We supply hospitals and care homes with aids for moving patients. Staff still lift people by hand from bed to chair, so we need a front-ride mobility robot: a powered wheelchair that backs up to the bed, which the rider slides onto facing forward, leans on and drives.

1. Carry a rider of 100 kg.
2. Seat top no higher than 480 mm at its lowest; raise the rider by at least 220 mm.
3. A support for both forearms that rises with the seat and adjusts separately by at least 80 mm. The rider enters it from behind through an opening of at least 370 mm.
4. No wider than 720 mm or longer than 900 mm, and able to turn on the spot within a 1,000 mm circle.
5. No more than 65 kg empty.
6. At least 3 km/h. Climb and hold on a 6 degree ramp without losing drive at its foot, and cross a 12 mm sill from rest. We will test to ISO 7176-1 and -3.
7. An emergency stop that works without software and halts it within 0.5 m on the level.
8. Take 500 N on either forearm rest, on either foot area at the toes, and on the body over a wheel.
9. Nothing that comes down may crush a foot.
10. 24 V, 430 W of motors in all, two hours' use per charge. The battery comes out without tools for charging.
11. An attendant must be able to free the wheels and push it.
12. Indoor use on hard floors, wiped down daily.
13. 150 a year, at a middle price.

The maker is a sheet-metal and welding shop. It cannot machine a large closed weldment true, and large injection moulds would not pay at this volume.

---

Positions are in mm: x to the right, y forward, z up from the floor under the column.

**What the rider's weight does**

1. *Load cases.* The rider brings 981 N, which may rest on the saddle, the arms or the foot mats. With the 50 kg machine, the ramp pulls back with 150 × 9.81 × sin 6° = 154 N.

**Staying on five wheels**

2. *Castors under the toes.* Drive wheels with only a tail castor would be lighter. But a rider standing at y 130 is 295 ahead of the drive axle: 981 × 0.295 = 289 N m. A 50 kg machine centred over the tail wheel's contact, 284 behind the axle, would resist with only 139 N m. So two castors stand under the toes.

3. *A bogie for drives and tail.* On a rigid frame, with the drives at the foot of a 6° ramp, the toe castors stand 276 × tan 6° = 29 higher. The drives then hang 29 × 284/560 = 15 clear of the floor. I put both drives and the tail castor on a bogie pivoted at y −277. The frame then tilts by atan(29/388) = 4.3° against it. Backing down, the toe castors trail the other way and it takes atan(36.4/458) = 4.54°, which a stop at 4.5° would just miss, so the stop is at 5°. The pivot is 112 behind the drives and 172 ahead of the tail contact, so the drives keep 60% of the bogie's load going forward; backing, with the tail contact 102 behind the pivot, they keep 102/214 = 48%.

4. *Drives.* Ramp pull plus 2% rolling drag is 183 N. On 190 wheels that is 183 × 0.095 / 2 = 8.7 N m each, against 10 rated and 25 peak. At 106 rpm it runs at 3.8 km/h. Bought wheelchair gearmotors, 28:1, lie partly inside the rims. Their spring brakes give 0.5 × 28 = 14 N m a wheel, or 295 N at the floor.

**Lifting a rider who sits behind the column**

5. *One column.* A blue S235 column stands between the rider's legs. The lift screw must raise the rider and about 19 kg of carriage, saddle and arms: 1,170 N against its 3,000 N.

6. *Rollers for the main lift.* The rider sits 189 behind the screw, a couple of 185 N m. Over a roller spacing of 176 that is 1,050 N at each level. Plastic pads with friction of 0.2 would add 2 × 1,050 × 0.2 = 420 N to the lift. Four 6201 bearings avoid most of that. They run between S355 bars, milled to a gap of 32.2 on each flat wall before the column is closed, so the closed column needs no milling.

7. *Arms on the carriage.* Arms lifted from the frame would need 250 + 100 = 350 of stroke to follow the saddle and still adjust. On the carriage, 100 is enough. Two arms at 500 N plus 81 N of own weight, and about 350 N of pad friction at 0.2, come to 1,430 N; the actuator gives 1,500.

8. *Adjustable slides.* The mast, 66.7 × 44.5 × 2.4, runs on twelve acetal pads; four more guide the carriage sideways. Set screws take up 1.15 a side in the column, and 1.75 a side and 2 in front at the mast. So neither slide needs milling after its box is closed.

9. *Arm tube.* One S355 tube, 31.75 × 19.05 × 2.4, is bent into a U. With 500 N at the elbow, 222 beyond the yoke plate, it sees 111,000 / 1,155 = 96 MPa in bending and 64,000 / (2 × 489 × 2.4) = 27 MPa in torsion, without counting the plate welded under it.

**Feet under a descending saddle**

10. *Floating shroud.* At its lowest the shroud stops 25 over the mats. It rests loose on its guides and yields 40 upward; a foot lifts it off a guard switch, which stops the lowering. Pressure-sensitive edges run under the carriage, saddle ribs and saddle.

**Stopping without software**

11. *SAFE rail.* Key switch and stop button feed a separate rail for the brake coils, the contactor coil and the gate drivers. Opening either closes both brakes at any speed.

12. *Power.* Motors total 2 × 130 + 120 + 50 = 430 W. The 24 V, 10 Ah pack holds 240 Wh, an average of 120 W over two hours. It slides into a sprung dock and is charged off the machine.

13. *Cables.* Three cables hang in rolling loops inside the column, each ending in a connector on a screwed hatch. They can be plugged with carriage and mast in place.

**Making 150 a year**

- Frame, bogie, column and carriage: laser-cut plate and sawn tube, welded in jigs; the bore for the bogie's pivot bushes and the holes for the carriage's rollers are finished after welding.
- Column to frame: six M8 and slotted shims, chosen to fill the gap between the two weldments.
- Base covers and hood: vacuum-formed 3 mm ABS with drafted walls. Steel ribs and arches under the humps take steps and knocks.
- Shroud: ABS sheet, cut flat and bent hot, so it needs no mould.
- Head shells, board covers and slide pads: moulded. The head needs its inner posts and sleeves, but 150 a year repays its tools slowly; whether aluminium tools or cast shells cost less has to be worked out.
- Saddle: routed plywood, moulded foam and a stretched cover.
- Bought: gearmotors, wheels, castors, actuators, battery, joystick, switches and safety edges.

**Order of assembly and service**

1. Weld and coat the frame; fit the motor boards under the foot plates, which cool them.
2. Pin the main actuator into the column and bolt the column between the frame's cheeks.
3. Build the bogie, hang it on its shoulder screw and fit the limit rollers; add the toe castors.
4. Fit the contactor, fuses and battery dock.
5. Lower in the carriage and pin it; then the mast. Set the pads, plug the cables and close the hatch.
6. Fit horn bracket, shroud, arms and head.
7. Fit saddle, safety edges, covers, mats, hood and battery.

For service, the hood unscrews from below, and the skirt rails unscrew so that a wheel can come off.

**Check against the brief**

1. Rider of 100 kg: drives and lift have the force; structure to be proof-tested.
2. Saddle: met, 433 at its lowest against 480, 250 of lift against 220.
3. Arms: met, 100 of travel for the 80 asked, opening about 413 for 370. Raising them with 500 N on each leaves the actuator only 5% in hand; to be tested.
4. Size: met, about 645 wide and 783 long, turning in a circle of about 900 (limits 720, 900 and 1,000).
5. Mass: estimated at 50 kg; to be weighed.
6. Speed: met by calculation, 3.8 km/h against 3. Ramp: torque and brakes suffice by calculation; at its foot the bogie has 0.7° in hand going forward and 0.46° backing down, and would keep 0.2° with the toe castors 100 further forward (atan(46.9/558) = 4.8°), and that is to be tested; stability and braking to be tested to ISO 7176-1 and -3. Sill: a drive wheel needs about 17 N m for 12 mm, below its peak. The tail castor is harder: it takes √(50² − 38²)/38 = 0.86 of its load as push, and then bears 112/(284 − 43) = 46% of the bogie's load, so the drives need a grip of 0.86 × 46/54 = 0.73. That isn't shown; a larger tail castor has to be worked out, and the crossing is to be tested.
7. Stop: 1.05² / (2 × 295/150) = 0.28 m, perhaps 0.35 with the spinning rotors; to be tested.
8. 500 N loads: to be tested. The arch over the wheel sees an estimated 133 MPa in S355.
9. Feet: guarded as above; to be tested.
10. Power: met, 24 V and 430 W; battery out without tools. Two hours: to be tested.
11. Pushing: missed. Two levers under the arches beside the tail free the wheels, but there is no push handle. A removable push bar must be added at the frame's tail, at a height from which neither pushing nor pulling tips the machine. That height hangs on the toe castors' new place and the ballast; it has to be worked out with the bar's sockets, as the tail ribs end only 12 deep, and pushing then tested.
12. Cleaning: missed. The column's open back will collect dirt. A blind drawn up by the carriage must close it; whether one can pass the 10 between the main actuator and the deck's edge, and where its roller finds room among the cables at the column's foot, has to be worked out, and wiping down then tested.
13. Price: not costed. Pieces, tools and labour must be priced, and the buyer asked for a figure.

**Weak spots**

- Over a 6° crest the bogie would need 4.3° the other way but stops at 2°, so an end wheel lifts while the drives stay loaded. The side plates' slots must be longer, and the arches' gap of 8 over the tyres wider, as these would rise 112 × tan 4.3° = 8.4.
- With the saddle at its top and a rider on it, the frame rocks back to the bogie's stop on a slope of an estimated 9.4°. Full brakes while backing act like a slope of atan(295/1,472) = 11.3°, on the level as on the ramp, and steeper with a lighter rider. So the motor boards block driving whenever the saddle is off its lowest, and the rider lowers it before leaving the bed; that the lowest one takes such a stop must be tested.
- Empty, with both lifts up, a forward push on the arms of under 100 N tips it. The toe castors must move forward under a longer nose, as their tubes already reach the covers, and the bogie's tail may need ballast. The push it must bear has to be set first, and the turning circle and 65 kg kept.
- The saddle ends 79 ahead of the base's rear edge, so a bed closed to the floor leaves that gap. A longer saddle or a flap must bridge it.
- The 100 mm castors need a run-up for a 20 mm sill.

**Open points**

- Not yet in the model below: push bar, column blind, moved toe castors with their longer nose and any ballast, a larger tail castor, the bogie's room over a crest, and the bridge to the bed.
- All hold up its release.

design.py (build123d, millimetres) builds the pieces and their assembly, and ends with product, the parts list, where each made piece names the folder of its shop programs. Its other words: bodies: what moves as one, the first standing still; joins: how the copies of a body hold; joints: a tree, each at 0 in the pose drawn; holds_by: the pair that keeps a setting, or hand, or load; stops: copies that meet at the end of a range; couples: gears, screws, belts and cables; rolls: how it runs on the floor; cables: drawn only; order: each copy with the way it comes from, and how far; show: about six seconds of the product at work; along: threaded on before the wire is fixed; seat: steadied by a rider; carries: the load of its use; yearly: how many are made in a year; spec: the ratings, loads, sizes and flows of such a product; drives: what moves each axis; tools: tool points with their payload; unit: two parts of one bought reducer or screw. Part 1 of 4:

FILE: design.py
"""Front-ride mobility robot: two wheel drives, a saddle lift and an arm lift. x to the rider's right, y forward, z up."""

import functools
import math

from build123d import *


# Stock
T_SHIM, T_BACK, T_COVER, T_WEB, T_SIDE, T_PLATE, T_BOSS, T_BEAM, T_YOKE = 0.61, 1.21, 1.52, 2.28, 3.04, 4.76, 6.35, 7.94, 9.53
TUBE, TUBE_WALL, TUBE_R = 38.1, 1.6, 3.2
SKIN = 3
CLEAR = {3: 3.4, 4: 4.5, 5: 5.5, 6: 6.6, 8: 9}
CLINCH_D = 5.4  # hole for an M4 clinch nut

# Base covers
DECK, DECK_EDGE, DRAFT, SKIRT, STATIONS = 190, 20, 4, 110, 120
BASE_PLAN = [(88, -482, 34), (109, -328, 125), (297, -279, 32), (305, -100, 900), (284, 106, 150), (130, 222, 260)]
HUMP_FOOT, HUMP_TOP, HUMP_HIGH, HUMP_Y, HUMP_REACH = 210, 258, 33, -120, 280
HEM_LOW, HEM_KNEE, HEM_CORNER = 26, 48, -270
HEM_REAR = [(252, HEM_KNEE, 40), (150, SKIRT, 120)]
HEM_SIDE = [(12, SKIRT, 60), (-62, HEM_LOW, 50), (-140, HEM_LOW, 100), (-232, HEM_KNEE, 200), (HEM_CORNER, HEM_KNEE)]
WELL_HALF, WELL_REAR, WELL_FRONT, WELL_R = 64, -70, 122, 7.5
BAY_HALF, BAY_REAR, BAY_FRONT = 55, -392, -139  # opening under the hood
SEAM = 0.3
MAT, T_MAT = [(89, -283, 13), (199, -238, 48), (199, 132, 55), (89, 183, 16)], 1.5
COVER_SCREWS = [(105, -255), (168, -232), (182, -15), (182, 90), (105, 140)]  # under the peel-off mats
NOSE_SCREWS = [(30, 168), (-30, 168)]
HOOD_HALF, HOOD_REAR, HOOD_FRONT, HOOD_HIGH, HOOD_LEAN, HOOD_EDGE, HOOD_DRAFT = 77, -410, -130, 156, 10, 17, 3
WINDOW_W, WINDOW_H, WINDOW_Z, WINDOW_R = 107, 102, 88, 7
NUB_Z, NUB_H, NUB_W = 107, 3.5, 8  # a nub on the window's left edge guides the pack
CLEAT_L, CLEAT_H, CLEAT_IN, CLEAT_X, CLEAT_Y = 24, 14, 7, 64, (-370, -247)

# Frame
PLATE_TOP = DECK - SKIN
FRAME_TOP = PLATE_TOP - T_WEB
FRAME_Z = FRAME_TOP - TUBE / 2
CROSS_Y, OUTRIGGER_Y, COLUMN_IN, SIDE_X = -205, 45, 58.6, 207
COLUMN_OUT = COLUMN_IN + T_WEB
CHEEK_X = COLUMN_OUT + T_SHIM
CROSS_FRONT, CROSS_REAR, OUTRIGGER_FRONT = CROSS_Y + TUBE / 2, CROSS_Y - TUBE / 2, OUTRIGGER_Y + TUBE / 2
OUTRIGGER_L, VENT_D = SIDE_X - CHEEK_X - T_PLATE, 4  # closed tubes are vented for welding
FOOT_PLATE = [(26, -385, 4), (72, -385, 8), (86, -325, 60), (150, -269, 30), (SIDE_X + 4, -269, 4), (SIDE_X + 4, 68, 10), (186, 122, 40), (124, 166, 60), (0.5, 186), (0.5, 126),
              (CHEEK_X + 3, 126, 3), (CHEEK_X + 3, -124, 3), (0.5, -124), (0.5, CROSS_REAR + 2), (26, CROSS_REAR + 2, 6)]
TAIL_RIB_X, TAIL_END = 45, -445
HARNESS_Y, HARNESS_D = -158, 26
COLUMN_BOLTS, DRIVER_D = [(-30, 168), (-30, 130), (100, 135)], 14

# Under each hump a rib stands behind the wheel and one ahead of it, with an arch over the wheel and a rail behind the skirt
REAR_LOBE, FRONT_LOBE = (-266, 207.5, 295), (-47, 215.5, 298)  # the rear face, the top, and the outer edge at the foot
LOBE_DEEP, LOBE_LEG, LOBE_FOOT, ARCH_X, ARCH_GAP, ARCH_CROWN = 25, 275, 48, 258, 8, 218
LOBE_FROM, LOBE_TO = REAR_LOBE[0] + T_SIDE, FRONT_LOBE[0]
SKIRT_RAIL, SKIRT_RAIL_D, SKIRT_RAIL_THREAD = (287.5, 57), 15.875, 18

# Wheels: two castors under the toes, and a bogie that carries both drives under the humps and the tail castor, so that all five bear on a ramp's foot too.
AXLE_Y, WHEEL_D, TYRE_W, HALF_TRACK, RIM_D, DRIVE_X = -165, 190, 45, 250, 150, 213
AXLE_Z, GEAR_X = WHEEL_D / 2, DRIVE_X + T_PLATE
GEARBOX_D, GEARBOX_L, GEAR_BOLTS, MOTOR_D, MOTOR_DROP, MOTOR_END, BRAKE_END = 136, 32, (108, 48), 76, 26, -92, -122
LAY, STAGE_1, STAGE_2 = (24.7, -26.2), 5.6, 5
SHAFT_BEARINGS = (1, 28)  # two 6003
SHAFT_D, HUB_D, HUB_FROM, HUB_TO, KEY_W, KEY_L = 17, 30, 42, 62.5, 5, 18  # DIN 6885 key
LEVER_L, LEVER_RISE, LEVER_THROW = 140, 6, 12  # the freewheel levers end under the arches beside the tail, where an attendant reaches them
CASTOR_Y, CASTOR_D, CASTOR_W, CASTOR_H, TRAIL, TREAD = -414, 100, 26, 128, 35, 9
CASTOR_HEX = 11  # height of the stem's hexagon, for a 24 spanner
TOE_CASTOR, CASTOR_SET = (150, 146), 20  # and how far a tube runs on past its castor
BOSS_D, BOSS_PILOT, BOSS_THREAD, TAIL_BOSS_H = 31.75, 20, 28, 3
BOSS_SEAT, BOSS_BORE, BOSS_BEVEL = BOSS_PILOT + 0.5, 10.2, 1.5  # the hole in the tube, the thread's core, and the groove for the upper weld
BOSS_H = FRAME_TOP - TUBE - CASTOR_H
BOGIE_Y, BOGIE_TOP = AXLE_Y - 82, CASTOR_H + TAIL_BOSS_H  # the axle tube, on which the spine lies
BOGIE_REAR, SPINE_END, SPINE_FRONT = BOGIE_Y - TUBE / 2, CASTOR_Y - CASTOR_SET, BOGIE_Y + 14
PIVOT_D, PIVOT_L, PIVOT_Z, PIVOT_BORE, PIVOT_HOLE, BUSH_L, BUSH_FLANGE = 22.225, 87, 106, 12, 10.1, 15, 1
PIVOT_Y, PIVOT_SCREW_L = BOGIE_REAR - PIVOT_D / 2, 100
BOGIE_BUMP, BOGIE_DROOP = 2, 5  # degrees that the drives rise over a crest, and sink at the foot of a 6 degree ramp
LIMIT_AT, LIMIT_D, LIMIT_L, LIMIT_PLAY, LIMIT_HOLE = (-75, 128), 18, 16, 0.3, 8.1  # a roller on each drive plate, in a slot of the side plate
LIMIT_ROLLER_L = LIMIT_L - 0.4

# Battery and power
PACK_W, PACK_H, PACK_L, PACK_SET, RAIL_Z, RAIL_H, BARB_Y = 100, 96, 200, 4, 68, 6, 48
BARB_H, RAIL_PLAY = 1.2, 0.4  # the dock's two fingers hold the pack with 70 N
PACK_END = PACK_SET + PACK_L
PACK_SEAMS, GRIP_POCKET = (89, 129), (64, 36, 8)  # across the pack's face; the fingers' room behind its handle
BLOCK_L, BLOCK_Z, BLOCK_SCREWS, DOCK_HALF, DOCK_TOP = 14, 66, 30, 52, 88
DOCK_SCREWS = [(36, -365), (36, -245)]
RELAY_X, RELAY_Y, RELAY_TAB, RELAY_W, RELAY_H = 34, -155, 22, 30, 40  # contactor on the left, fuse block on the right
BOARD_AT, BOARD_W, BOARD_L, BOARD_HOLES, T_BOARD = (154, -113), 120, 96, (112, 88), 1.6  # the long edge with the sockets faces the cheek
BOX_W, BOX_L, BOX_H, BOX_WALL, BOX_DRAFT, BOX_POCKET, STANDOFF_L = 128, 104, 30, 2, 2, 4, 6
STANDOFF_END = PLATE_TOP - STANDOFF_L
PORT_W, PORT_H, PLUG_L, PLUG_H = 94, 20, 14, 8  # the covers' opening for the plugs; how far a plug stands out, and its height
CHEEK_PORT, CHEEK_PORTS = 30, [(-138, 163), (-88, 163)]  # the plugs pass through
LINK_PLUG, HEAD_PLUG, ACTUATOR_PLUG, SUPPLY_PLUG, WHEEL_PLUG, BRAKE_PLUG = -41, -29.5, -14.5, 5.5, 23, 38  # along that edge
SOCKET_PEGS = [*[(x, -43.9) for x in (LINK_PLUG, HEAD_PLUG, BRAKE_PLUG)], *[(ACTUATOR_PLUG + k * 4.2, -41.9) for k in (1, -1)],
               *[(x, -39.9) for x in (SUPPLY_PLUG - 5.7, SUPPLY_PLUG + 5.7, WHEEL_PLUG)]]  # of the Micro-Fit, Mini-Fit and Mega-Fit sockets
HEAT_PAD, HEAT_PAD_Y, T_HEAT_PAD = (84, 18), 8, 4

# Column
COLUMN_REAR, COLUMN_FRONT, COLUMN_FOOT, COLUMN_TOP, LIP_X, LIP_FOOT = -48, 120, 70, 587, 46, 225  # the mast pin stops 36 over its top
DUCT_REAR, DUCT_FRONT, DUCT_FOOT, DUCT_TOP = 110, 148, 191, 515
COLLAR_REAR, COLLAR_STEP, COLLAR_HALF, COLLAR_FRONT, COLLAR_R = -30, 50, 77, 165, 27  # always under the shroud
TRACK_Y, TRACK_GAP, TRACK_W, TRACK_T, TRACK_FOOT = 12, 32.2, 13.3, 7.2, 100
TRACK_STOCK, TRACK_ROOT = (15.875, 7.938), 2.4  # the bars are milled on the wall, down to their root
LUG_W, LUG_H, LUG_TOP, LUG_HOLE, EYE_W, PIN_D = 26, 20, 14.5, 10.3, 20, 10
LUG_X = EYE_W / 2 + 0.25
BUFFER_X, BUFFER_H = 40, 15
LIFT_Y, LIFT_DOWN, LIFT_STROKE = -36, 195, 250  # at its lowest the shroud hangs 25 over the mats, and yields to 65
LIFT_PIN = COLUMN_FOOT + T_BEAM + LUG_H
CLIP_X, CLIP_Z, LOOP_D = (-24, 0, 24), (424, 436, 424), 5  # three cables hang in loops, each from a connector that is clipped to the hatch
LOOP_FOOT = 298  # with the lift at its lowest, the loops still hang clear of the front cover
JOINER_D, JOINER_L, JOINER_Z = 10, 66, 414  # the connectors
HATCH_Z, HATCH_WINDOW, HATCH_SIZE, HATCH_SCREWS = 445, (90, 92), (104, 122), (72, 108)

# Carriage
CAR_IN, CAR_REAR, CAR_FOOT, CAR_TOP, CAR_LEG = 38.1, -67, 431, 760, 292
EDGE_W, EDGE_H, EDGE_RING, EDGE_PORT, EDGE_PORT_D = 8, 9, 0.83, (16, 535), 8  # safety edges under all that comes down over the hood and the deck, and their lead's way
EDGE_PORT_WIDE = EDGE_PORT_D + 3  # a bush snaps into the saddle's back, and runs on through cover and spine
CAR_OUT, COVER_PLAY = CAR_IN + T_SIDE, 0.5
CAR_COVER = CAR_OUT + COVER_PLAY + T_COVER
CAR_PIN = CAR_TOP - T_BEAM - LUG_H
LIFT_SHUT = CAR_PIN - LIFT_PIN - LIFT_DOWN
ROLLER_Z, ROLLER_D, ROLLER_BORE, ROLLER_W, STUD_COLLAR, STUD_THREAD = (310, 486), 32, 12, 10, 3.4, 10  # 6201 bearings
PAD_L, PAD_W, PAD_T, PEG_D, PEG_L, PEG_PITCH, PEG_PRESS, PAD_CORE = 30, 24, 1.7, 6, 7, 20, 0.1, 3
PAD_PLAY, PAD_STACK, FRONT_SET = 0.1, T_BACK + PAD_T, 2  # set screws push the pads off their seats, and so take up what welding and stock leave
TRACK_SET = COLUMN_IN - TRACK_W - PAD_PLAY - PAD_STACK - CAR_OUT  # 1.15 a side; the lower two are set through the column's back, the upper two from the front with both lifts up
PIN_PORT_D = 20  # the clevis pins pass through the carriage's sides, which are then plugged: nothing open passes the column's top
SIDE_PAD_Y, SIDE_PAD_Z, MAST_PAD_Z = TRACK_Y + (TRACK_GAP + TRACK_T) / 2, (342, 518), (565, 735)
MAST_PAD_X, BRACKET_Z = 15.5, 752  # the mast's front and rear pads lie in pairs, out to its corners, and keep it from twisting; the horn bracket is screwed on above them
BRIDGE_END, BRIDGE_WINDOW, BRIDGE_HOLES, BEAM_W, SPINE_Z = 25, (48, 38), 52, 44, (488, 590)
WEB_Y, WEB_FOOT, WEB_TOP, WEB_ARCH, WEB_CLIP_Z = 36, 320, 498, (30, 348), 455  # its arch comes down over the lift's motor
TOP_SCREWS, SLEEVE_H = [(25, -35), (-25, -35)], 35
SHROUD_HALF, SHROUD_FRONT, SHROUD_SLOT, SHROUD_R, SHROUD_FOOT, SHROUD_TOP, SHROUD_NIP = 83, 188, 45, (14, 50), 412, (812, 833, 824), 20
SHROUD_SCREW_Z = (720, 678, 621)
HORN_AT, HORN_D, HORN_H, SHELF_Z = (42, 152), 54, 23, 786

# The shroud hangs on two sliders. A foot under its edge lifts it off the guard switch, which stops the lowering
SHROUD_FLOAT, SLIDER_W, SLIDER_T, SLIDER_Z, SLOT_W = 40, 17.462, 12.7, (432, 728), 6.3
GUIDE_D, GUIDE_L, GUIDE_Y, GUIDE_Z = 6, 20, CAR_REAR + SKIN + SLIDER_T / 2, (480, 670)  # shoulder screws
SLIDER_X = CAR_OUT + GUIDE_L - 0.25 - SLIDER_W / 2
GUARD_AT, GUARD_D, GUARD_L, GUARD_TIP, GUARD_STROKE, FIN_W, FIN_D = (-22, 160), 8, 18, 7, 2, 8, 14

# Saddle
SADDLE_PLAN = [(0, -77), (46, -93), (94, -157), (122, -245), (112, -321), (69, -383), (0, -402)]
SADDLE_Z, SADDLE_BOARD, SADDLE_EDGE, SADDLE_CREST, VINYL = 582, 12, 8, -225, 1
SADDLE_ROWS = [(0, 1), (17, 0.94), (26, 0.8), (30, 0.62), (32, 0.42), (33, 0.2)]
SEAT_Z, TONGUE_HALF = SADDLE_Z - T_SIDE, 15
SEAT_SCREWS, SADDLE_BOLTS, RIB_X, RIB_END = [(44, -180), (48, -310)], [(12, 563), (-12, 563), (0, 508)], 24, -330

# Mast
MAST_W, MAST_D, MAST_WALL, MAST_R, MAST_REAR, MAST_FOOT = 66.675, 44.45, 2.4, 4.8, 53, 440
MAST_Y = MAST_REAR + MAST_D / 2
BRIDGE_REAR, BRIDGE_FRONT = MAST_REAR - PAD_PLAY - PAD_STACK, MAST_REAR + MAST_D + PAD_PLAY + PAD_STACK + FRONT_SET
SIDE_SET = CAR_IN - PAD_STACK - PAD_PLAY - MAST_W / 2  # 1.75 a side
ROD_X, ROD_Y, ROD_PIN, ROD_SHUT, ROD_STROKE, ROD_EYE = -17, 31, 825, 205, 100, 12  # shut length and stroke
ROD_FOOT = ROD_PIN - ROD_SHUT
EAR_GAP = 2 * (ROD_X + MAST_W / 2)
EAR_X = EAR_GAP - MAST_W / 2
EAR_SCREWS, MAST_SCREW = [(21.5, 843), (21.5, 862)], (12, 784)
SPACER_D, SPACER_L = 14, (EAR_GAP - ROD_EYE) / 2 - 0.2

# Arms: sizes in the plane of the pads' seam, which droops to the rear
ARM_SEAM, ARM_DROOP, ARM_ROOT, ARM_UNDER, ARM_BOARD, ARM_EDGE, ARM_CROWN = 962, 5, 64, -29, 6, 4, 8
ARM_PLAN = [(30, -18, 16), (234, -29, 67), (234, -190, 200), (201, -257, 18), (251, -277, 23), (321, -165, 169), (322, 83, 117), (30, 85, 16)]
ARM_TUBE_W, ARM_TUBE_H, ARM_TUBE_WALL, ARM_TUBE_V, ARM_TUBE_X, ARM_BEND_R = 31.75, 19.05, 2.4, 10, 278, 96
ARM_RUN, ARM_TOE, ARM_TIP = 64, 24, 50
ARM_PLATE_Z = ARM_UNDER + ARM_BOARD
ARM_TUBE_Z = ARM_PLATE_Z + T_WEB
ARM_KNEE = ARM_TUBE_V - ARM_BEND_R - ARM_RUN
TOE = math.radians(ARM_TOE)
ARM_SCREWS = [(150, ARM_TUBE_V), (ARM_TUBE_X, ARM_KNEE + ARM_RUN / 2),
              (ARM_TUBE_X - ARM_BEND_R * (1 - math.cos(TOE)) - 35 * math.sin(TOE), ARM_KNEE - ARM_BEND_R * math.sin(TOE) - 35 * math.cos(TOE))]
EYE_BOLT, EYE_BOSS_D, EYE_THREAD = (100, 4), 19, 13
CAP_Z = ARM_TUBE_Z - 2 * T_YOKE
CAP_V = MAST_Y / math.cos(math.radians(ARM_DROOP)) + CAP_Z * math.tan(math.radians(ARM_DROOP))
MAST_TOP = ARM_SEAM + MAST_Y * math.tan(math.radians(ARM_DROOP)) + CAP_Z / math.cos(math.radians(ARM_DROOP))
YOKE_BOLTS, YOKE_PORT, HEAD_SCREWS = (44, 21), 18, [(45, 40), (45, 110)]

# Head
HEAD_TOP, HEAD_SEAM, HEAD_REAR, HEAD_EDGE, HEAD_DRAFT = 986, 961, -32, 12, 2
HEAD_PLAN = [(67, -60), (81, 130, 500), (63, 284, 42)]
HEAD_FOOT, HEAD_CHIN, HEAD_REAR_R, HEAD_FOOT_R = 906, 917, 23, 30
SCOOP_AT, SCOOP_R, SCOOP_WAY = (65, 190, 980.5), 250, (0.5, 0.06, 0.87)  # a shallow scoop in each upper edge, ahead of the keys
ARM_PORT = (-24, 91)  # where the pads enter the head, along y
REAR_SCREW, POST, POST_Z = (52, 954), (36, 186), 976.5
STICK_Y, STICK_BODY, STICK_SCREWS, STICK_TILT = 238, 28, 26, 15
KEY_SWITCH, STOP_BUTTON = (236, 939), (212, 942)
HORN_PORT, HORN_PORT_D = (28, 140), 18  # the horn lead's plug passes through
FILM, T_FILM, EMBOSS = [(55, -2, 20), (58, 159, 20)], 0.28, 1.2
OVAL_KEY, ARROW_KEYS, SQUARE_KEYS = (0, 143), [(33, 117), (-33, 117), (33, 70), (-33, 70)], [(-33, 24), (0, 24), (33, 24)]
KEYS, LAMPS = [OVAL_KEY, *ARROW_KEYS, *SQUARE_KEYS], [(5.5 * (k - 2.5), 60) for k in range(6)]
KEYPAD_Y, KEYPAD_W, KEYPAD_L, SWITCH_H, KEY_GAP = 84, 104, 140, 9.5, 0.2
KEYPAD_TOP = HEAD_TOP + EMBOSS - KEY_GAP - SWITCH_H
HEAD_GATE, GATE_POCKET = (11, 143), 0.5  # in a pocket under the film's raised oval key
KEYPAD_PLUG, HORN_PLUG, STICK_PLUG = (4, 84), (30, 133), (-22, 134)  # under the board
KEYPAD_SCREWS = [(47, 40), (-47, 40), (47, 94), (-47, 94), (30, 148), (-30, 148), (0, 42), (0, 112)]

UP, DOWN, RIGHT, LEFT, FRONT, REAR = (0, 0, 1), (0, 0, -1), (1, 0, 0), (-1, 0, 0), (0, 1, 0), (0, -1, 0)
ON, UNDER = (Align.CENTER, Align.CENTER, Align.MIN), (Align.CENTER, Align.CENTER, Align.MAX)
ARMS = Plane(Location((0, 0, ARM_SEAM), (ARM_DROOP, 0, 0)))
PACK = Plane(Location((0, HOOD_REAR, DECK), (-HOOD_LEAN, 0, 0)))


def outline(corners):
    """A face through corners (u, v) or (u, v, radius)."""
    with BuildSketch(mode=Mode.PRIVATE) as s:
        Polygon(*[c[:2] for c in corners], align=None)
        for u, v, *radius in corners:
            if radius:
                fillet(s.vertices().sort_by_distance((u, v, 0))[0], radius[0])
    face = s.sketch.face()
    return face if face.normal_at().Z > 0 else -face


def folded(path, t, radii=None):
    """The section of a sheet that lies to the left of path; the bends' inside radius is t unless radii gives it."""
    spots = [Vector(*p) for p in path]
    lefts = [Vector(0, 0, 1).cross((b - a).normalized()) for a, b in zip(spots, spots[1:])]
    near, far = [path[0]], [tuple(spots[0] + lefts[0] * t)[:2]]
    for spot, a, b, r in zip(spots[1:], lefts, lefts[1:], radii or [t] * len(path)):
        turns_left = a.cross(b).Z > 0
        near.append((spot.X, spot.Y, r + t * turns_left))
        far.append((*tuple(spot + (a + b) * (t / (1 + a.dot(b))))[:2], r + t * (not turns_left)))
    return outline([*near, path[-1], tuple(spots[-1] + lefts[-1] * t)[:2], *reversed(far)])


def mirrored(half):
    """The right half of an outline or of a set of places, and then its left half."""
    return [*half, *[(-c[0], *c[1:]) for c in reversed(half) if c[0]]]


def grid(width, length, x=0, y=0):
    return [(x + i * width / 2, y + j * length / 2) for i in (1, -1) for j in (1, -1)]


def holes(d, spots):
    with BuildSketch(mode=Mode.PRIVATE) as s:
        with Locations(*spots):
            Circle(d / 2)
    return s.sketch


def turned(profile):
    """A solid of revolution about z through (radius, z) corners."""
    with BuildPart(mode=Mode.PRIVATE) as p:
        with BuildSketch(Plane.XZ):
            add(outline(profile))
        revolve(axis=Axis.Z)
    return p.part


def ring(outer, inner, z0, z1):
    return turned([(inner / 2, z0), (outer / 2, z0), (outer / 2, z1), (inner / 2, z1)])


def left_hand(piece):
    with BuildPart() as p:
        add(piece)
        mirror(about=Plane.YZ, mode=Mode.REPLACE)
    return p.part


def at(spot, way=UP, x=None):
    """A place whose z axis points along way."""
    return Plane(spot, x_dir=x, z_dir=way).location


# ---------------------------------------------------------------- base covers

def deck_height(x, y, inset):
    """Height of the deck and its hump, or of the surface that lies inset under them."""
    t = min(max((x - HUMP_FOOT) / (HUMP_TOP - HUMP_FOOT), 0), 1)
    rise = HUMP_HIGH * (1 - ((y - HUMP_Y) / HUMP_REACH) ** 2)
    slope = rise * 6 * t * (1 - t) / (HUMP_TOP - HUMP_FOOT)
    return DECK + rise * t * t * (3 - 2 * t) - inset * math.hypot(1, slope)


def base_rim():
    """The right half of the base's outline at skirt height, from the tail to the nose."""
    with BuildLine(mode=Mode.PRIVATE) as plan:
        FilletPolyline((0, BASE_PLAN[0][1]), *[c[:2] for c in BASE_PLAN], (0, BASE_PLAN[-1][1]), radius=[c[2] for c in BASE_PLAN])
    return plan.wire()


@functools.cache
def base_body(inset):
    """The right half of the base: three lofts (drafted wall, rounded edge, hump) round a flat deck."""
    rim, edge, middle, rows = base_rim(), DECK_EDGE - inset, Vector(0, HUMP_Y), []
    for k in range(STATIONS + 1):
        here, out = rim @ (k / STATIONS), (rim % (k / STATIONS)).cross(Vector(UP))
        foot, shoulder = (here + out * ((SKIRT - z) * math.tan(math.radians(DRAFT)) - inset) for z in (0, deck_height(here.X, here.Y, 0) - DECK_EDGE))
        row = [foot]
        for turn in map(math.radians, range(6, 91, 14)):
            spot = shoulder - out * edge * (1 - math.cos(turn))
            row.append(spot + Vector(0, 0, deck_height(spot.X, spot.Y, inset) - edge * (1 - math.sin(turn))))
        flat = middle + (spot - out * 5 - middle) / (1 + (spot.X / HUMP_FOOT) ** 6) ** (1 / 6)
        for step in range(1, 13):
            on = spot + (flat - spot) * (step / 12)
            row.append(on + Vector(0, 0, deck_height(on.X, on.Y, inset)))
        rows.append(row)
    rings = [Wire(Edge.make_spline(list(level), parameters=list(range(STATIONS + 1)))) for level in zip(*rows)]
    skin = [Shell.make_loft(band).face() for band in (rings[:2], rings[1:8], rings[7:])]
    foot, deck = skin[0].edges().sort_by(Axis.Z)[0], skin[2].edges().sort_by(SortBy.LENGTH)[2]
    sill, ridge = Edge.make_line(foot @ 0, foot @ 1), Edge.make_line(deck @ 0, deck @ 1)
    seams = [e for band in skin for e in band.edges().sort_by(SortBy.LENGTH)[:2]]
    return Solid(Shell([*skin, Face(Wire([foot, sill])), Face(Wire([deck, ridge])), Face(Wire([sill, ridge, *seams]))])).fix()


def hem_cuts():
    """What is trimmed off the skirt, as seen from the rear and from the side."""
    return (outline([(-10, -20), (340, -20), (340, HEM_KNEE), *HEM_REAR, (-10, SKIRT)]), outline([(HEM_CORNER, -20), (260, -20), (260, SKIRT), *HEM_SIDE]))


def cover_openings():  # inside corners rounded
    return (outline([(-10, BAY_REAR), (BAY_HALF, BAY_REAR, WELL_R), (BAY_HALF, BAY_FRONT, WELL_R), (-10, BAY_FRONT)]),
            outline([(-10, WELL_REAR), (WELL_HALF, WELL_REAR, WELL_R), (WELL_HALF, 250), (-10, 250)]))


@functools.cache
def base_shell():
    rear, side = hem_cuts()
    with BuildPart() as p:
        add(base_body(0))
        add(base_body(SKIN), mode=Mode.SUBTRACT)
        with BuildSketch(Plane.XZ.offset(-HEM_CORNER)):
            add(rear)
        extrude(amount=250, mode=Mode.SUBTRACT)
        with BuildSketch(Plane.YZ):
            add(side)
        extrude(amount=340, mode=Mode.SUBTRACT)
    return p.part


@functools.cache
def make_right_cover():
    shell = base_shell()
    with BuildPart() as p:
        add(shell)
        with BuildSketch(Plane.XY.offset(SKIRT - 10)):
            add(cover_openings())
            Rectangle(SEAM, 1000)
        extrude(amount=120, mode=Mode.SUBTRACT)
        with Locations(*[(x, y, DECK) for x, y in COVER_SCREWS]):
            CounterSinkHole(CLEAR[4] / 2, 4.5, 10, 90)
        with Locations(*[(CLEAT_X, y, DECK) for y in CLEAT_Y]):
            Hole(CLEAR[4] / 2, 10)
    return p.part


def make_left_cover():
    return left_hand(make_right_cover())


def make_nose_cover():
    shell = base_shell()
    with BuildPart() as p:
        add(shell)
        with Locations((0, WELL_FRONT, SKIRT - 10)):
            Box(2 * (WELL_HALF - SEAM), 120, 120, align=(Align.CENTER, Align.MIN, Align.MIN), mode=Mode.INTERSECT)
        mirror(about=Plane.YZ)
        with Locations(*[(x, y, DECK) for x, y in NOSE_SCREWS]):
            CounterSinkHole(CLEAR[4] / 2, 4.5, 10, 90)
    return p.part


def make_foot_mat():
    with BuildPart() as p:
        with BuildSketch():
            add(outline(MAT))
        extrude(amount=T_MAT)
    return p.part


def hood_body(inset):
    lean, rake = math.tan(math.radians(HOOD_LEAN)), math.tan(math.radians(HOOD_DRAFT))
    peak = HOOD_REAR + HOOD_HIGH * lean
    nose = HOOD_HIGH - (HOOD_FRONT - peak) * lean
    with BuildPart() as p:
        with BuildSketch(Plane.YZ):
            Polygon((HOOD_REAR - 30 * lean, DECK - 30), (HOOD_FRONT + 30 * rake, DECK - 30), (HOOD_FRONT - nose * rake, DECK + nose), (peak, DECK + HOOD_HIGH), align=None)
            if inset:
                offset(amount=-inset, kind=Kind.INTERSECTION)
        extrude(amount=HOOD_HALF - inset, both=True)
        draft(p.faces().filter_by(Axis.X), Plane.XY.offset(DECK), HOOD_DRAFT)
        fillet(p.edges().filter_by(lambda e: e.center().Z > DECK), HOOD_EDGE - inset)
    return p.part


def hood_window():
    """Seen from the rear, about its middle; the nub's feet are rounded for the cutter"""
    x, z, nub = WINDOW_W / 2, WINDOW_H / 2, NUB_Z - WINDOW_Z
    return outline([(x, -z, WINDOW_R), (x, z, WINDOW_R), (-x, z, WINDOW_R), (-x, nub + NUB_W / 2, 6), (NUB_H - x, nub, 1.5), (-x, nub - NUB_W / 2, 6), (-x, -z, WINDOW_R)])


def make_hood():
    outer, inner, window = hood_body(0), hood_body(SKIN), hood_window()
    with BuildPart() as p:
        add(outer)
        add(inner, mode=Mode.SUBTRACT)
        split(bisect_by=Plane.XY.offset(DECK + SEAM))  # the hood stands on its cleats
        with BuildSketch(Plane(PACK.origin, x_dir=RIGHT, z_dir=-PACK.y_dir)):
            with Locations((0, WINDOW_Z)):
                add(window)
        extrude(amount=12, both=True, mode=Mode.SUBTRACT)
    return p.part


def make_hood_cleat():
    wall = HOOD_HALF - SKIN - CLEAT_X
    with BuildPart() as p:
        with BuildSketch(Plane.XZ):
            Polygon((-CLEAT_IN, 0), (wall, 0), (wall - CLEAT_H * math.tan(math.radians(HOOD_DRAFT)), CLEAT_H), (-CLEAT_IN, CLEAT_H), align=None)
        extrude(amount=CLEAT_L / 2, both=True)
        Hole(1.65)
    return p.part


# ---------------------------------------------------------------- frame

def square_tube(length, port=None):
    with BuildPart() as p:
        with BuildSketch(Plane.YZ):
            RectangleRounded(TUBE, TUBE, TUBE_R)
            RectangleRounded(TUBE - 2 * TUBE_WALL, TUBE - 2 * TUBE_WALL, TUBE_R - TUBE_WALL, mode=Mode.SUBTRACT)
        extrude(amount=length)
        if port:
            with Locations((port[0], 0, 0)):
                Cylinder(port[1] / 2, TUBE, align=UNDER, mode=Mode.SUBTRACT)
    return p.part


def make_cross_tube():
    return square_tube(2 * SIDE_X, (SIDE_X, VENT_D))


def make_outrigger():
    return square_tube(OUTRIGGER_L, (OUTRIGGER_L / 2, VENT_D))


CASTOR_ARM_L = TOE_CASTOR[1] + CASTOR_SET - OUTRIGGER_FRONT


def castor_tube(length):
    tube = square_tube(length)
    with BuildPart() as p:
        add(tube)
        with Locations((CASTOR_SET, 0, 0)):
            Hole(BOSS_SEAT / 2)
    return p.part


def make_castor_arm():
    return castor_tube(CASTOR_ARM_L)


def castor_boss(flange):  # passes through its tube, and is welded round to both walls; the upper weld is ground flush
    with BuildPart() as p:
        Cylinder(BOSS_D / 2, flange, align=UNDER)
        Cylinder(BOSS_PILOT / 2, TUBE, align=ON)
        chamfer(p.edges().filter_by(GeomType.CIRCLE).sort_by(Axis.Z)[0], 0.5)
        chamfer(p.edges().filter_by(GeomType.CIRCLE).sort_by(Axis.Z)[-1], BOSS_BEVEL)
        Hole(BOSS_BORE / 2)
        with Locations(at((0, 0, -flange), DOWN)):
            Hole(6, BOSS_THREAD)  # M12 for the castor's stem
    return p.part


def make_castor_boss():
    return castor_boss(BOSS_H)


def make_cheek():
    with BuildPart() as p:
        with BuildSketch(Plane.YZ):
            add(outline([(CROSS_FRONT, FRAME_TOP), (CROSS_FRONT, FRAME_TOP - TUBE - 4), (-45, 110, 30), (122, 118, 15), (122, FRAME_TOP)]))
            add(holes(CLEAR[8], COLUMN_BOLTS), mode=Mode.SUBTRACT)
            add(holes(CHEEK_PORT, CHEEK_PORTS), mode=Mode.SUBTRACT)
        extrude(amount=T_PLATE)
    return p.part


def make_column_shim():  # chosen from 0.3 to 1.2 to fill the gap between the two weldments; it drops over the started bolts
    with BuildPart() as p:
        with BuildSketch(Plane.YZ):
            add(outline([(-44, 182, 5), (-44, 116, 5), (DUCT_REAR - 1, 121, 1.5), (DUCT_REAR - 1, 149, 5)]))
            with Locations(*[(y, z - 40) for y, z in COLUMN_BOLTS[::2]]):
                SlotCenterToCenter(80, CLEAR[8], rotation=90, mode=Mode.SUBTRACT)
        extrude(amount=T_SHIM)
    return p.part


def limit_spot(turn):
    """Where the bogie's limit roller stands in side view when the drives have risen by turn degrees."""
    arm = (Vector(*LIMIT_AT) - Vector(PIVOT_Y, PIVOT_Z)).rotate(Axis.Z, turn)
    return PIVOT_Y + arm.X, PIVOT_Z + arm.Y


def make_side_plate():  # carries the foot plate's edge, and ends the bogie's swing both ways
    under, (y, _), (_, low) = FRAME_TOP - TUBE - 3, LIMIT_AT, limit_spot(-BOGIE_DROOP)
    slack = math.degrees(LIMIT_PLAY / (y - PIVOT_Y))
    swing = ThreePointArc(*map(limit_spot, (slack - BOGIE_DROOP, 0, BOGIE_BUMP - slack)))
    with BuildPart() as p:
        with BuildSketch(Plane.YZ):
            add(outline([(LOBE_FROM, FRAME_TOP), (LOBE_FROM, FRAME_TOP - LOBE_DEEP), (CROSS_REAR - 3, under, 5), (y - 18, under, 8), (y - 18, low - 18, 14), (y + 20, low - 18, 14), (y + 20, under, 8),
                         (OUTRIGGER_FRONT + 3, under, 5), (OUTRIGGER_FRONT + 3, FRAME_TOP)]))
            SlotArc(swing, LIMIT_D + 2 * LIMIT_PLAY, mode=Mode.SUBTRACT)
            with Locations((LOBE_TO + T_SIDE / 2, FRAME_TOP)):
                Rectangle(T_SIDE + 0.3, 2 * LOBE_DEEP, mode=Mode.SUBTRACT)  # the front lobe rib drops in
            add(holes(DRIVER_D, COLUMN_BOLTS[:1]), mode=Mode.SUBTRACT)  # a driver reaches the column's bolt
        extrude(amount=T_SIDE)
    return p.part


def make_tail_rib():  # the pair hangs the bogie and carries the battery; they are welded 90 apart on a gauge sleeve
    over, front = BOGIE_TOP + 6, PIVOT_Y + 8.5
    with BuildPart() as p:
        with BuildSketch(Plane.YZ):
            add(outline([(CROSS_REAR, FRAME_TOP), (CROSS_REAR, over + 5), (front, over, 4), (front, PIVOT_Z - 13, 7), (PIVOT_Y - 12, PIVOT_Z - 13, 10), (PIVOT_Y - 32, 156, 25),
                         (TAIL_END, FRAME_TOP - 12, 4), (TAIL_END, FRAME_TOP)]))
            add(holes(PIVOT_HOLE, [(PIVOT_Y, PIVOT_Z)]), mode=Mode.SUBTRACT)
        extrude(amount=T_PLATE)
    return p.part


def lobe_rib(root, top, toe):
    """Seen from the rear; it lies 1 to 2 inside the cover, which bears on it when it is stepped on or knocked."""
    step, under = SIDE_X + T_SIDE + 0.2, FRAME_TOP - LOBE_DEEP
    shoulder = toe - (top - LOBE_FOOT) * math.tan(math.radians(DRAFT))
    with BuildPart() as p:
        with BuildSketch(Plane.XZ):
            add(outline([(root, under), (step, under), (step, under - 6), (LOBE_LEG, under - 6, 22), (LOBE_LEG, LOBE_FOOT, 6), (toe, LOBE_FOOT, 6), (shoulder, top, 16),
                         (HUMP_TOP - 6, top, 15), (HUMP_FOOT + 7, FRAME_TOP, 10), (root, FRAME_TOP)]))
            add(holes(CLEAR[6], [SKIRT_RAIL]), mode=Mode.SUBTRACT)
        extrude(amount=-T_SIDE)
    return p.part


def make_rear_lobe_rib():
    return lobe_rib(TAIL_RIB_X + T_PLATE, *REAR_LOBE[1:])


def make_front_lobe_rib():
    return lobe_rib(CHEEK_X + T_PLATE, *FRONT_LOBE[1:])


def make_wheel_arch():
    ends = (LOBE_FROM, REAR_LOBE[1]), (LOBE_TO, FRONT_LOBE[1])
    with BuildPart() as p:
        with BuildSketch(Plane.YZ):
            with BuildLine():
                ThreePointArc(ends[0], (HUMP_Y, ARCH_CROWN), ends[1])
                Polyline(ends[1], (LOBE_TO, FRAME_TOP + 8), (LOBE_FROM, FRAME_TOP), ends[0])
            make_face()
            add(holes(WHEEL_D + 2 * ARCH_GAP, [(AXLE_Y, AXLE_Z)]), mode=Mode.SUBTRACT)
        extrude(amount=T_SIDE)
    return p.part


def make_skirt_rail():  # screwed in, so that the wheel can come off
    half = (LOBE_TO - LOBE_FROM) / 2
    with BuildPart() as p:
        Cylinder(SKIRT_RAIL_D / 2, 2 * half)
        with Locations(at((0, 0, half)), at((0, 0, -half), DOWN)):
            Hole(3, SKIRT_RAIL_THREAD)  # M6
            Hole(2.5, SKIRT_RAIL_THREAD + 3)
    return p.part


STANDOFFS = grid(*reversed(BOARD_HOLES), *BOARD_AT)
FOOT_PLATE_NUTS = [*COVER_SCREWS, NOSE_SCREWS[0], *DOCK_SCREWS, (RELAY_X, RELAY_Y - RELAY_TAB)]


def make_foot_plate():
    with BuildPart() as p:
        with BuildSketch():
            add(outline(FOOT_PLATE))
            add(holes(HARNESS_D, [(0, HARNESS_Y)]), mode=Mode.SUBTRACT)
            add(holes(4.2, STANDOFFS), mode=Mode.SUBTRACT)
            add(holes(CLEAR[4], [(CLEAT_X, y) for y in CLEAT_Y]), mode=Mode.SUBTRACT)
            add(holes(CLINCH_D, FOOT_PLATE_NUTS), mode=Mode.SUBTRACT)
        extrude(amount=T_WEB / 2, both=True)
    return p.part


# ---------------------------------------------------------------- bogie

HOOD_ACCESS, ACCESS_D = [DRIVE_X + side * CLEAT_X for side in (1, -1)], 12  # a driver reaches the hood's front screws


def make_axle_tube():
    tube = square_tube(2 * DRIVE_X)
    with BuildPart() as p:
        add(tube)
        with Locations(*[(x, 0, 0) for x in HOOD_ACCESS]):
            Hole(ACCESS_D / 2)
    return p.part


def make_spine():
    return castor_tube(SPINE_FRONT - SPINE_END)


def make_tail_boss():
    return castor_boss(TAIL_BOSS_H)


def make_spine_gusset():  # ties the spine's side to the axle tube and the pivot sleeve
    top, rear = BOGIE_TOP + 26, PIVOT_Y - 36
    with BuildPart() as p:
        with BuildSketch(Plane.YZ):
            add(outline([(SPINE_FRONT, BOGIE_TOP), (SPINE_FRONT, top, 8), (rear, top, 8), (rear, BOGIE_TOP, 8), (PIVOT_Y - PIVOT_D / 2 - 6, PIVOT_Z, 2), (PIVOT_Y, PIVOT_Z),
                         (BOGIE_REAR, PIVOT_Z + 12), (BOGIE_REAR, BOGIE_TOP)]))
            add(holes(PIVOT_D, [(PIVOT_Y, PIVOT_Z)]), mode=Mode.SUBTRACT)
        extrude(amount=T_SIDE)
    return p.part


def make_pivot_sleeve():  # reamed H7 for its bushes once it is welded in
    with BuildPart() as p:
        Cylinder(PIVOT_D / 2, PIVOT_L)
        Hole(PIVOT_BORE / 2)
        chamfer(p.edges().filter_by(GeomType.CIRCLE).group_by(SortBy.RADIUS)[0], 0.5)
    return p.part


def make_pivot_bush():
    with BuildPart() as p:
        end, r = BUSH_FLANGE - BUSH_L, PIVOT_BORE / 2
        add(turned([(PIN_D / 2 + 0.02, end), (r - 0.5, end), (r, end + 0.8), (r, 0), (9, 0), (9, BUSH_FLANGE), (PIN_D / 2 + 0.02, BUSH_FLANGE)]))
    return p.part


def make_drive_plate():
    half, sole, top, (y, z) = GEAR_BOLTS[0] / 2 + 13, AXLE_Z - GEAR_BOLTS[1] / 2 - 13, BOGIE_TOP + 11, LIMIT_AT
    with BuildPart() as p:
        with BuildSketch(Plane.YZ):
            add(outline([(BOGIE_REAR - 4, top, 6), (BOGIE_REAR - 4, BOGIE_TOP - TUBE - 4, 6), (AXLE_Y - half, sole, 12), (AXLE_Y + half, sole, 12), (AXLE_Y + half, z - 34, 20),
                         (y + 14, z - 10, 10), (y + 14, top, 10)]))
            with Locations((AXLE_Y, AXLE_Z - MOTOR_DROP - 30)):
                SlotCenterToCenter(60, MOTOR_D + 0.4, rotation=90, mode=Mode.SUBTRACT)
            add(holes(CLEAR[8], grid(*GEAR_BOLTS, AXLE_Y, AXLE_Z)), mode=Mode.SUBTRACT)
            add(holes(LIMIT_HOLE, [LIMIT_AT]), mode=Mode.SUBTRACT)
        extrude(amount=T_PLATE)
    return p.part


def make_limit_roller():
    with BuildPart() as p:
        Cylinder(LIMIT_D / 2, LIMIT_ROLLER_L)
        chamfer(p.edges().filter_by(GeomType.CIRCLE), 0.3)
        Hole(PIN_D / 2 + 0.1)
    return p.part


# ---------------------------------------------------------------- wheel drives; z runs outward from the drive plate

MOTOR_AT = (0, -MOTOR_DROP)


def make_gearbox():
    with BuildPart() as p:
        Cylinder(GEARBOX_D / 2, GEARBOX_L, align=ON)
        fillet(p.edges().sort_by(Axis.Z)[-1], 4)
        Cylinder(23, HUB_FROM - 0.5, align=ON)
        with Locations(MOTOR_AT):
            Cylinder(MOTOR_D / 2, 6, align=UNDER)
        with BuildSketch(Plane.XY.offset(11)):
            Circle(31.5)
            add(holes(44, [LAY]))
            add(holes(12, [MOTOR_AT]))
        extrude(amount=17, mode=Mode.SUBTRACT)
        add(turned([(0, 1), (17.5, 1), (17.5, 38), (16, 38), (16, HUB_FROM), (0, HUB_FROM)]), mode=Mode.SUBTRACT)
        with Locations((*MOTOR_AT, 12)):
            Cylinder(5.05, 20, align=UNDER, mode=Mode.SUBTRACT)
        with Locations((*LAY, 4)):
            Cylinder(4.05, 26.5, align=ON, mode=Mode.SUBTRACT)
        with Locations(*grid(*GEAR_BOLTS)):
            Cylinder(4, 18, align=ON, mode=Mode.SUBTRACT)  # M8
    return p.part


def make_drive_motor():
    with BuildPart() as p:
        add(turned([(5.05, -6), (MOTOR_D / 2, -6), (MOTOR_D / 2, MOTOR_END), (5.05, MOTOR_END), (5.05, -86), (20, -86), (20, -70), (25.5, -70), (25.5, -12), (5.05, -12)]))
    return p.part


def make_drive_rotor():
    with BuildPart() as p:
        add(turned([(0, 18.5), (3.7, 18.5), (3.7, 11), (5, 11), (5, -12.2), (10, -12.2), (25, -16), (25, -68), (12, -70), (12, -85.8), (5, -85.8), (5, -108), (0, -108)]))
    return p.part


def make_drive_brake():
    with BuildPart() as p:
        add(turned([(30, MOTOR_END), (MOTOR_D / 2, MOTOR_END), (MOTOR_D / 2, BRAKE_END, 3), (5, BRAKE_END), (5, BRAKE_END - 4.4), (8, BRAKE_END - 4.4), (8, BRAKE_END - 6), (0, BRAKE_END - 6),
                    (0, -110), (10, -110), (10, -98), (30, -98)]))
    return p.part


def make_brake_disc():
    with BuildPart() as p:
        add(turned([(5, MOTOR_END - 0.2), (28, MOTOR_END - 0.2), (28, -97.8), (9, -97.8), (9, -106), (5, -106)]))
    return p.part


def make_freewheel_lever():
    with BuildPart() as p:
        with BuildSketch():
            Circle(12)
            with Locations((LEVER_L / 2, 0)):
                SlotOverall(LEVER_L, 14)
            Circle(5.05, mode=Mode.SUBTRACT)
        extrude(amount=2, both=True)
    return p.part


def make_lay_gear():
    with BuildPart() as p:
        add(turned([(0, 4.2), (4, 4.2), (4, 11.3), (20.9, 11.3), (20.9, 18.5), (5.9, 18.5), (5.9, 27.8), (4, 27.8), (4, 30.3), (0, 30.3)]))
    return p.part


def make_drive_shaft():
    r = SHAFT_D / 2
    with BuildPart() as p:
        add(turned([(0, 1.5), (r, 1.5), (r, 11), (11, 11), (11, 19.5), (29.9, 19.5), (29.9, 27.5), (11, 27.5), (11, 28), (r, 28), (r, 38), (11, 38), (11, HUB_FROM), (r, HUB_FROM),
                    (r, HUB_TO - 1), (r - 0.5, HUB_TO - 0.5), (3, HUB_TO - 0.5), (3, HUB_TO - 19), (0, HUB_TO - 19)]))
        with BuildSketch(Plane.XZ.offset(3 - r)):
            with Locations((0, (HUB_FROM + HUB_TO) / 2)):
                SlotOverall(KEY_L, KEY_W, rotation=90)
        extrude(amount=-5, mode=Mode.SUBTRACT)
    return p.part


def make_drive_key():
    with BuildPart() as p:
        with BuildSketch(Plane.XZ.offset(3 - SHAFT_D / 2)):
            with Locations((0, (HUB_FROM + HUB_TO) / 2)):
                SlotOverall(KEY_L, KEY_W, rotation=90)
        extrude(amount=-KEY_W)
    return p.part


TYRE_FROM = HALF_TRACK - TYRE_W / 2 - GEAR_X
TYRE_TO = TYRE_FROM + TYRE_W


def make_wheel_hub():  # steel, cast into the rim; its knurl is left off
    with BuildPart() as p:
        add(turned([(SHAFT_D / 2 + 0.02, HUB_FROM + 0.5), (SHAFT_D / 2 + 0.5, HUB_FROM), (HUB_D / 2, HUB_FROM), (HUB_D / 2, HUB_TO), (SHAFT_D / 2 + 0.02, HUB_TO)]))
        Box(KEY_W + 0.04, SHAFT_D / 2 + 2.3, 2 * HUB_TO, align=(Align.CENTER, Align.MIN, Align.MIN), mode=Mode.SUBTRACT)
    return p.part


def make_wheel_rim():
    with BuildPart() as p:
        add(turned([(HUB_D / 2, HUB_FROM), (20, HUB_FROM), (20, 44), (RIM_D / 2 - 4, 44), (RIM_D / 2 - 4, TYRE_FROM), (RIM_D / 2, TYRE_FROM),
                    (RIM_D / 2, TYRE_TO), (RIM_D / 2 - 4, TYRE_TO), (RIM_D / 2 - 4, 49, 3), (20, 49, 3), (20, HUB_TO), (HUB_D / 2, HUB_TO)]))
        with PolarLocations(45, 6):
            Hole(14)
    return p.part

def make_tyre():
    with BuildPart() as p:
        add(turned([(RIM_D / 2, TYRE_FROM), (WHEEL_D / 2, TYRE_FROM, 14), (WHEEL_D / 2, TYRE_TO, 14), (RIM_D / 2, TYRE_TO)]))
        for across in (-5, 5):
            with Locations((0, 0, (TYRE_FROM + TYRE_TO) / 2 + across)):
                Torus(WHEEL_D / 2, 1.5, mode=Mode.SUBTRACT)
    return p.part


# ---------------------------------------------------------------- castors; the head seats at z = 0 and the wheel trails to -y

CASTOR_AXLE, RACE_Z = at((0, -TRAIL, CASTOR_D / 2 - CASTOR_H), RIGHT), -CASTOR_HEX - 3


def make_castor_head():
    with BuildPart() as p:
        add(turned([(0, 25), (5, 25), (6, 24), (6, -CASTOR_HEX), (25, -CASTOR_HEX, 2), (25, RACE_Z), (6, RACE_Z), (6, RACE_Z - 2.9), (9, RACE_Z - 2.9), (9, RACE_Z - 5), (0, RACE_Z - 5)]))
        with BuildSketch():
            RegularPolygon(12, 6, major_radius=False)
        extrude(amount=-CASTOR_HEX)
    return p.part


def make_castor_fork():
    inner, leg, axle_z = CASTOR_W / 2 + 2, 2.5, CASTOR_AXLE.position.Z
    with BuildPart() as p:
        with BuildSketch(Plane.XY.offset(RACE_Z - 0.2)):
            Circle(25)
            Circle(6.1, mode=Mode.SUBTRACT)
        extrude(amount=-leg)
        for x in (inner, -inner - leg):
            with BuildSketch(Plane.YZ.offset(x)):
                add(outline([(17, RACE_Z - 1), (-17, RACE_Z - 1), (-TRAIL - 12, -45, 30), (-TRAIL - 10, axle_z - 13, 9), (-TRAIL + 8, axle_z - 13, 9)]))
            extrude(amount=leg)
        with Locations(CASTOR_AXLE):
            Cylinder(4, 2 * inner)
        for side in (1, -1):
            with BuildSketch(Plane.YZ.offset(side * (inner + leg))):
                with Locations((-TRAIL, axle_z)):
                    RegularPolygon(6.5, 6)
            extrude(amount=side * 4)
    return p.part


def make_castor_centre():
    half, rim = CASTOR_W / 2, CASTOR_D / 2 - TREAD
    with BuildPart() as p:
        side = [(4.1, half + 1.8), (10, half + 1.8), (12, half), (rim - 4, half - 2), (rim - 3, half), (rim, half)]
        add(turned([*side, *[(r, -z) for r, z in reversed(side)]]))
    return p.part


def make_castor_tread():
    half, r = CASTOR_W / 2, CASTOR_D / 2
    with BuildPart() as p:
        add(turned([(r - TREAD, -half), (r, -half, 5), (r, half, 5), (r - TREAD, half)]))
    return p.part


# ---------------------------------------------------------------- battery and power

def along_pack(y, z):
    """Where a point of the pack's sloping frame lies in side view."""
    return tuple(PACK.from_local_coords((0, y, z)))[1:]


def make_battery():
    with BuildPart() as p:
        with BuildSketch(Plane.XZ.offset(-PACK_SET)):
            with Locations((0, WINDOW_Z)):
                RectangleRounded(PACK_W, PACK_H, 5)
        extrude(amount=-PACK_L)
        fillet(p.faces().sort_by(Axis.Y)[0].edges(), 2)
        wide, high, deep = GRIP_POCKET
        with BuildSketch(Plane.XZ.offset(-PACK_SET)):
            with Locations((0, PACK_SEAMS[0] - 2 - high / 2)):
                RectangleRounded(wide, high, 9)
        extrude(amount=-deep, mode=Mode.SUBTRACT)
        with Locations(*[(0, PACK_SET, z) for z in PACK_SEAMS]):
            Box(PACK_W, 2, 1, mode=Mode.SUBTRACT)
        with BuildSketch(Plane.YZ):  # rails, with a detent
            Polygon((20, RAIL_Z), (170, RAIL_Z), (170, RAIL_Z + RAIL_H), (BARB_Y + 6, RAIL_Z + RAIL_H), (BARB_Y + 1.5, RAIL_Z + RAIL_H + BARB_H),
                    (BARB_Y - 2.9, RAIL_Z + RAIL_H + BARB_H), (BARB_Y - 4.2, RAIL_Z + RAIL_H), (20, RAIL_Z + RAIL_H), align=None)
        extrude(amount=DOCK_HALF + 0.5, both=True)
        with BuildPart() as handle:
            with BuildSketch(Plane.XY.offset(60)):
                add(outline(mirrored([(48, PACK_SET + 3), (46, -34, 20)])))
                add(outline(mirrored([(35, PACK_SET + 3), (34, -21, 9)])), mode=Mode.SUBTRACT)
            extrude(amount=22)
            fillet(handle.edges().filter_by(lambda e: e.center().Y < PACK_SET and e.bounding_box().size.Z < 1), 3.5)
        with Locations(*[at((side * 41, PACK_SET - 8, 71), REAR) for side in (1, -1)]):  # the handle's screws lie deep in its legs
            Cylinder(3.5, 40, align=ON, mode=Mode.SUBTRACT)
        with Locations((0, PACK_SET, 103)):
            Box(12, 3, 27, mode=Mode.SUBTRACT)
        with Locations((0, PACK_SET, 82)):  # the seam between the halves of the case
            Box(0.6, 1, PACK_H, align=ON, mode=Mode.SUBTRACT)
    return p.part


def make_battery_latch():
    with BuildPart() as p:
        with BuildSketch(Plane.XZ.offset(-PACK_SET - 1.5)):
            with Locations((0, 103)):
                RectangleRounded(12, 27, 1.5)
                with Locations((0, -2)):
                    SlotOverall(17, 5, rotation=90, mode=Mode.SUBTRACT)
        extrude(amount=2.5)
    return p.part


def make_battery_dock():
    wall = PACK_END + BLOCK_L + T_COVER
    top, lean = along_pack(wall, DOCK_TOP), math.tan(math.radians(HOOD_LEAN))
    corner = top[0] - (top[1] - PLATE_TOP) * lean
    slot = RAIL_Z + RAIL_H + RAIL_PLAY
    with BuildPart() as p:
        with BuildSketch(Plane.XZ.offset(-corner + 9)):
            add(folded([(-DOCK_HALF, 300), (-DOCK_HALF, PLATE_TOP), (DOCK_HALF, PLATE_TOP), (DOCK_HALF, 300)], T_COVER))
        extrude(amount=200)
        with BuildSketch(Plane.YZ):
            add(outline([(BAY_REAR + 5, PLATE_TOP - 5), (corner, PLATE_TOP - 5), along_pack(wall - 5, DOCK_TOP), along_pack(170, slot + 8), (*along_pack(34, slot + 8), 4), along_pack(34, slot + 2), along_pack(38, slot),
                         along_pack(BARB_Y - 4, slot), along_pack(BARB_Y - 2.7, slot + BARB_H), along_pack(BARB_Y + 5, slot + BARB_H), along_pack(BARB_Y + 7, slot), along_pack(170, slot),
                         along_pack(170, RAIL_Z), along_pack(26, RAIL_Z), along_pack(20, RAIL_Z - 3), (BAY_REAR + 5, PLATE_TOP + 20)]))
        extrude(amount=DOCK_HALF + 1, both=True, mode=Mode.INTERSECT)
        with BuildSketch(Plane.YZ):
            add(folded([(corner - 10, PLATE_TOP), (corner, PLATE_TOP), top], T_COVER))
        extrude(amount=DOCK_HALF - 12, both=True)
        with Locations(*[(x, y, PLATE_TOP) for x, y in mirrored(DOCK_SCREWS)]):
            Hole(CLEAR[4] / 2, 5)
        with Locations(*[PACK.location * at((side * BLOCK_SCREWS / 2, wall, BLOCK_Z), FRONT) for side in (1, -1)]):
            Hole(CLEAR[4] / 2, 5)
    return p.part


def make_contact_block():
    with BuildPart() as p:
        with Locations((0, PACK_END + BLOCK_L / 2, BLOCK_Z)):
            Box(46, BLOCK_L, 28)
        fillet(p.edges().filter_by(Axis.Y), 3)
        with Locations(*[at((side * BLOCK_SCREWS / 2, PACK_END + BLOCK_L, BLOCK_Z), FRONT) for side in (1, -1)]):
            Cylinder(2, 10, align=UNDER, mode=Mode.SUBTRACT)  # M4 brass inserts
    return p.part


def make_tabbed_case():
    with BuildPart() as p:
        Box(RELAY_W, 28, RELAY_H, align=ON)
        fillet(p.edges().filter_by(Axis.Z), 3)
        with BuildSketch():
            with Locations((0, 5 - RELAY_TAB)):
                SlotOverall(24, 14, rotation=90)
            add(holes(CLEAR[4], [(0, -RELAY_TAB)]), mode=Mode.SUBTRACT)
        extrude(amount=2)
    return p.part


def make_motor_board():
    with BuildPart() as p:
        with BuildSketch():
            Rectangle(BOARD_W, BOARD_L)
            add(holes(3.2, grid(*BOARD_HOLES)), mode=Mode.SUBTRACT)
            add(holes(3, SOCKET_PEGS), mode=Mode.SUBTRACT)
        extrude(amount=T_BOARD)
    return p.part


def cable_bush(d, panel, length):  # snaps into a hole of d
    bore, body, barb = d / 2 - 1, d / 2 - 0.1, -panel - 0.1
    with BuildPart() as p:
        add(turned([(bore, -length), (body, -length), (body, barb - 1.5), (d / 2 + 0.4, barb), (body, barb), (body, 0), (d / 2 + 1.5, 0), (d / 2 + 1.5, 1.2), (bore, 1.2, 0.8)]))
    return p.part


def make_heat_pad():
    with BuildPart() as p:
        with BuildSketch():
            RectangleRounded(*HEAT_PAD, 2)
        extrude(amount=T_HEAT_PAD)
    return p.part


BOX_RIM = STANDOFF_L - T_WEB - 0.9


def board_box(inset):
    """The cover's outside, with a pocket for the screw at each corner, or what lies inset under it."""
    with BuildPart() as p:
        with BuildSketch(Plane.XY.offset(-BOX_RIM)):
            RectangleRounded(BOX_W - 2 * inset, BOX_L - 2 * inset, 4 - inset)
        extrude(amount=BOX_H - inset, taper=BOX_DRAFT)
        with BuildSketch(Plane.XY.offset(T_BOARD + BOX_WALL - inset)):
            with Locations(*grid(*[pitch + 30 - 2 * BOX_POCKET for pitch in BOARD_HOLES])):
                RectangleRounded(30 + 2 * inset, 30 + 2 * inset, BOX_POCKET + inset)
        extrude(amount=BOX_H, taper=-1, mode=Mode.SUBTRACT)
    return p.part


def make_board_cover():  # a guard, open at its rim and its port to let the heat out; the plugs go in with it on
    outer, inner = board_box(0), board_box(BOX_WALL)
    with BuildPart() as p:
        add(outer)
        add(inner, mode=Mode.SUBTRACT)
        with Locations(*[(x, y, T_BOARD + BOX_WALL) for x, y in grid(*BOARD_HOLES)]):
            Hole(CLEAR[3] / 2 + 0.2, BOX_WALL)
        with BuildSketch(Plane.XZ.offset(BOX_L / 2)):
            add(outline(mirrored([(PORT_W / 2 + 1, -BOX_RIM - 1), (PORT_W / 2, PORT_H, 3)])))
        extrude(amount=5, both=True, mode=Mode.SUBTRACT)
    return p.part


# ---------------------------------------------------------------- column

def make_right_column():
    with BuildPart() as p:
        with BuildSketch(Plane.XY.offset(COLUMN_FOOT)):
            add(folded([(LIP_X, COLUMN_REAR), (COLUMN_OUT, COLUMN_REAR), (COLUMN_OUT, COLUMN_FRONT)], T_WEB))
        extrude(amount=COLUMN_TOP - COLUMN_FOOT)
        with BuildSketch(Plane.YZ):
            add(outline([(COLUMN_REAR - 1, 0), (COLUMN_REAR + 7, 0), (COLUMN_REAR + 7, LIP_FOOT, 2), (COLUMN_REAR - 1, LIP_FOOT)]))
            add(outline([(46, COLUMN_FOOT), (COLUMN_FRONT, COLUMN_FOOT), (COLUMN_FRONT, 115)]))
            add(outline([(COLLAR_STEP - 3, COLUMN_TOP), (COLLAR_STEP - 3, DUCT_TOP, 3), (COLUMN_FRONT, DUCT_TOP), (COLUMN_FRONT, COLUMN_TOP)]))  # under the shroud
            add(holes(CLEAR[8], COLUMN_BOLTS))
        extrude(amount=COLUMN_OUT, mode=Mode.SUBTRACT)
    return p.part


def make_left_column():
    return left_hand(make_right_column())


def make_column_front():
    half = COLUMN_OUT + T_WEB
    with BuildPart() as p:
        with BuildSketch(Plane.XY.offset(DUCT_FOOT)):
            add(folded([(half, DUCT_REAR), (half, DUCT_FRONT), (-half, DUCT_FRONT), (-half, DUCT_REAR)], T_WEB))
        extrude(amount=DUCT_TOP - DUCT_FOOT)
        with BuildSketch(Plane.XZ.offset(-DUCT_FRONT)):  # the cables' hatch
            with Locations((0, HATCH_Z)):
                RectangleRounded(*HATCH_WINDOW, 5)
            add(holes(4, grid(*HATCH_SCREWS, 0, HATCH_Z)))  # M4
        extrude(amount=T_WEB, mode=Mode.SUBTRACT)
    return p.part


def clip_reach(d):
    """From the axis of what a P-clip holds to its screw."""
    return d / 2 + 8
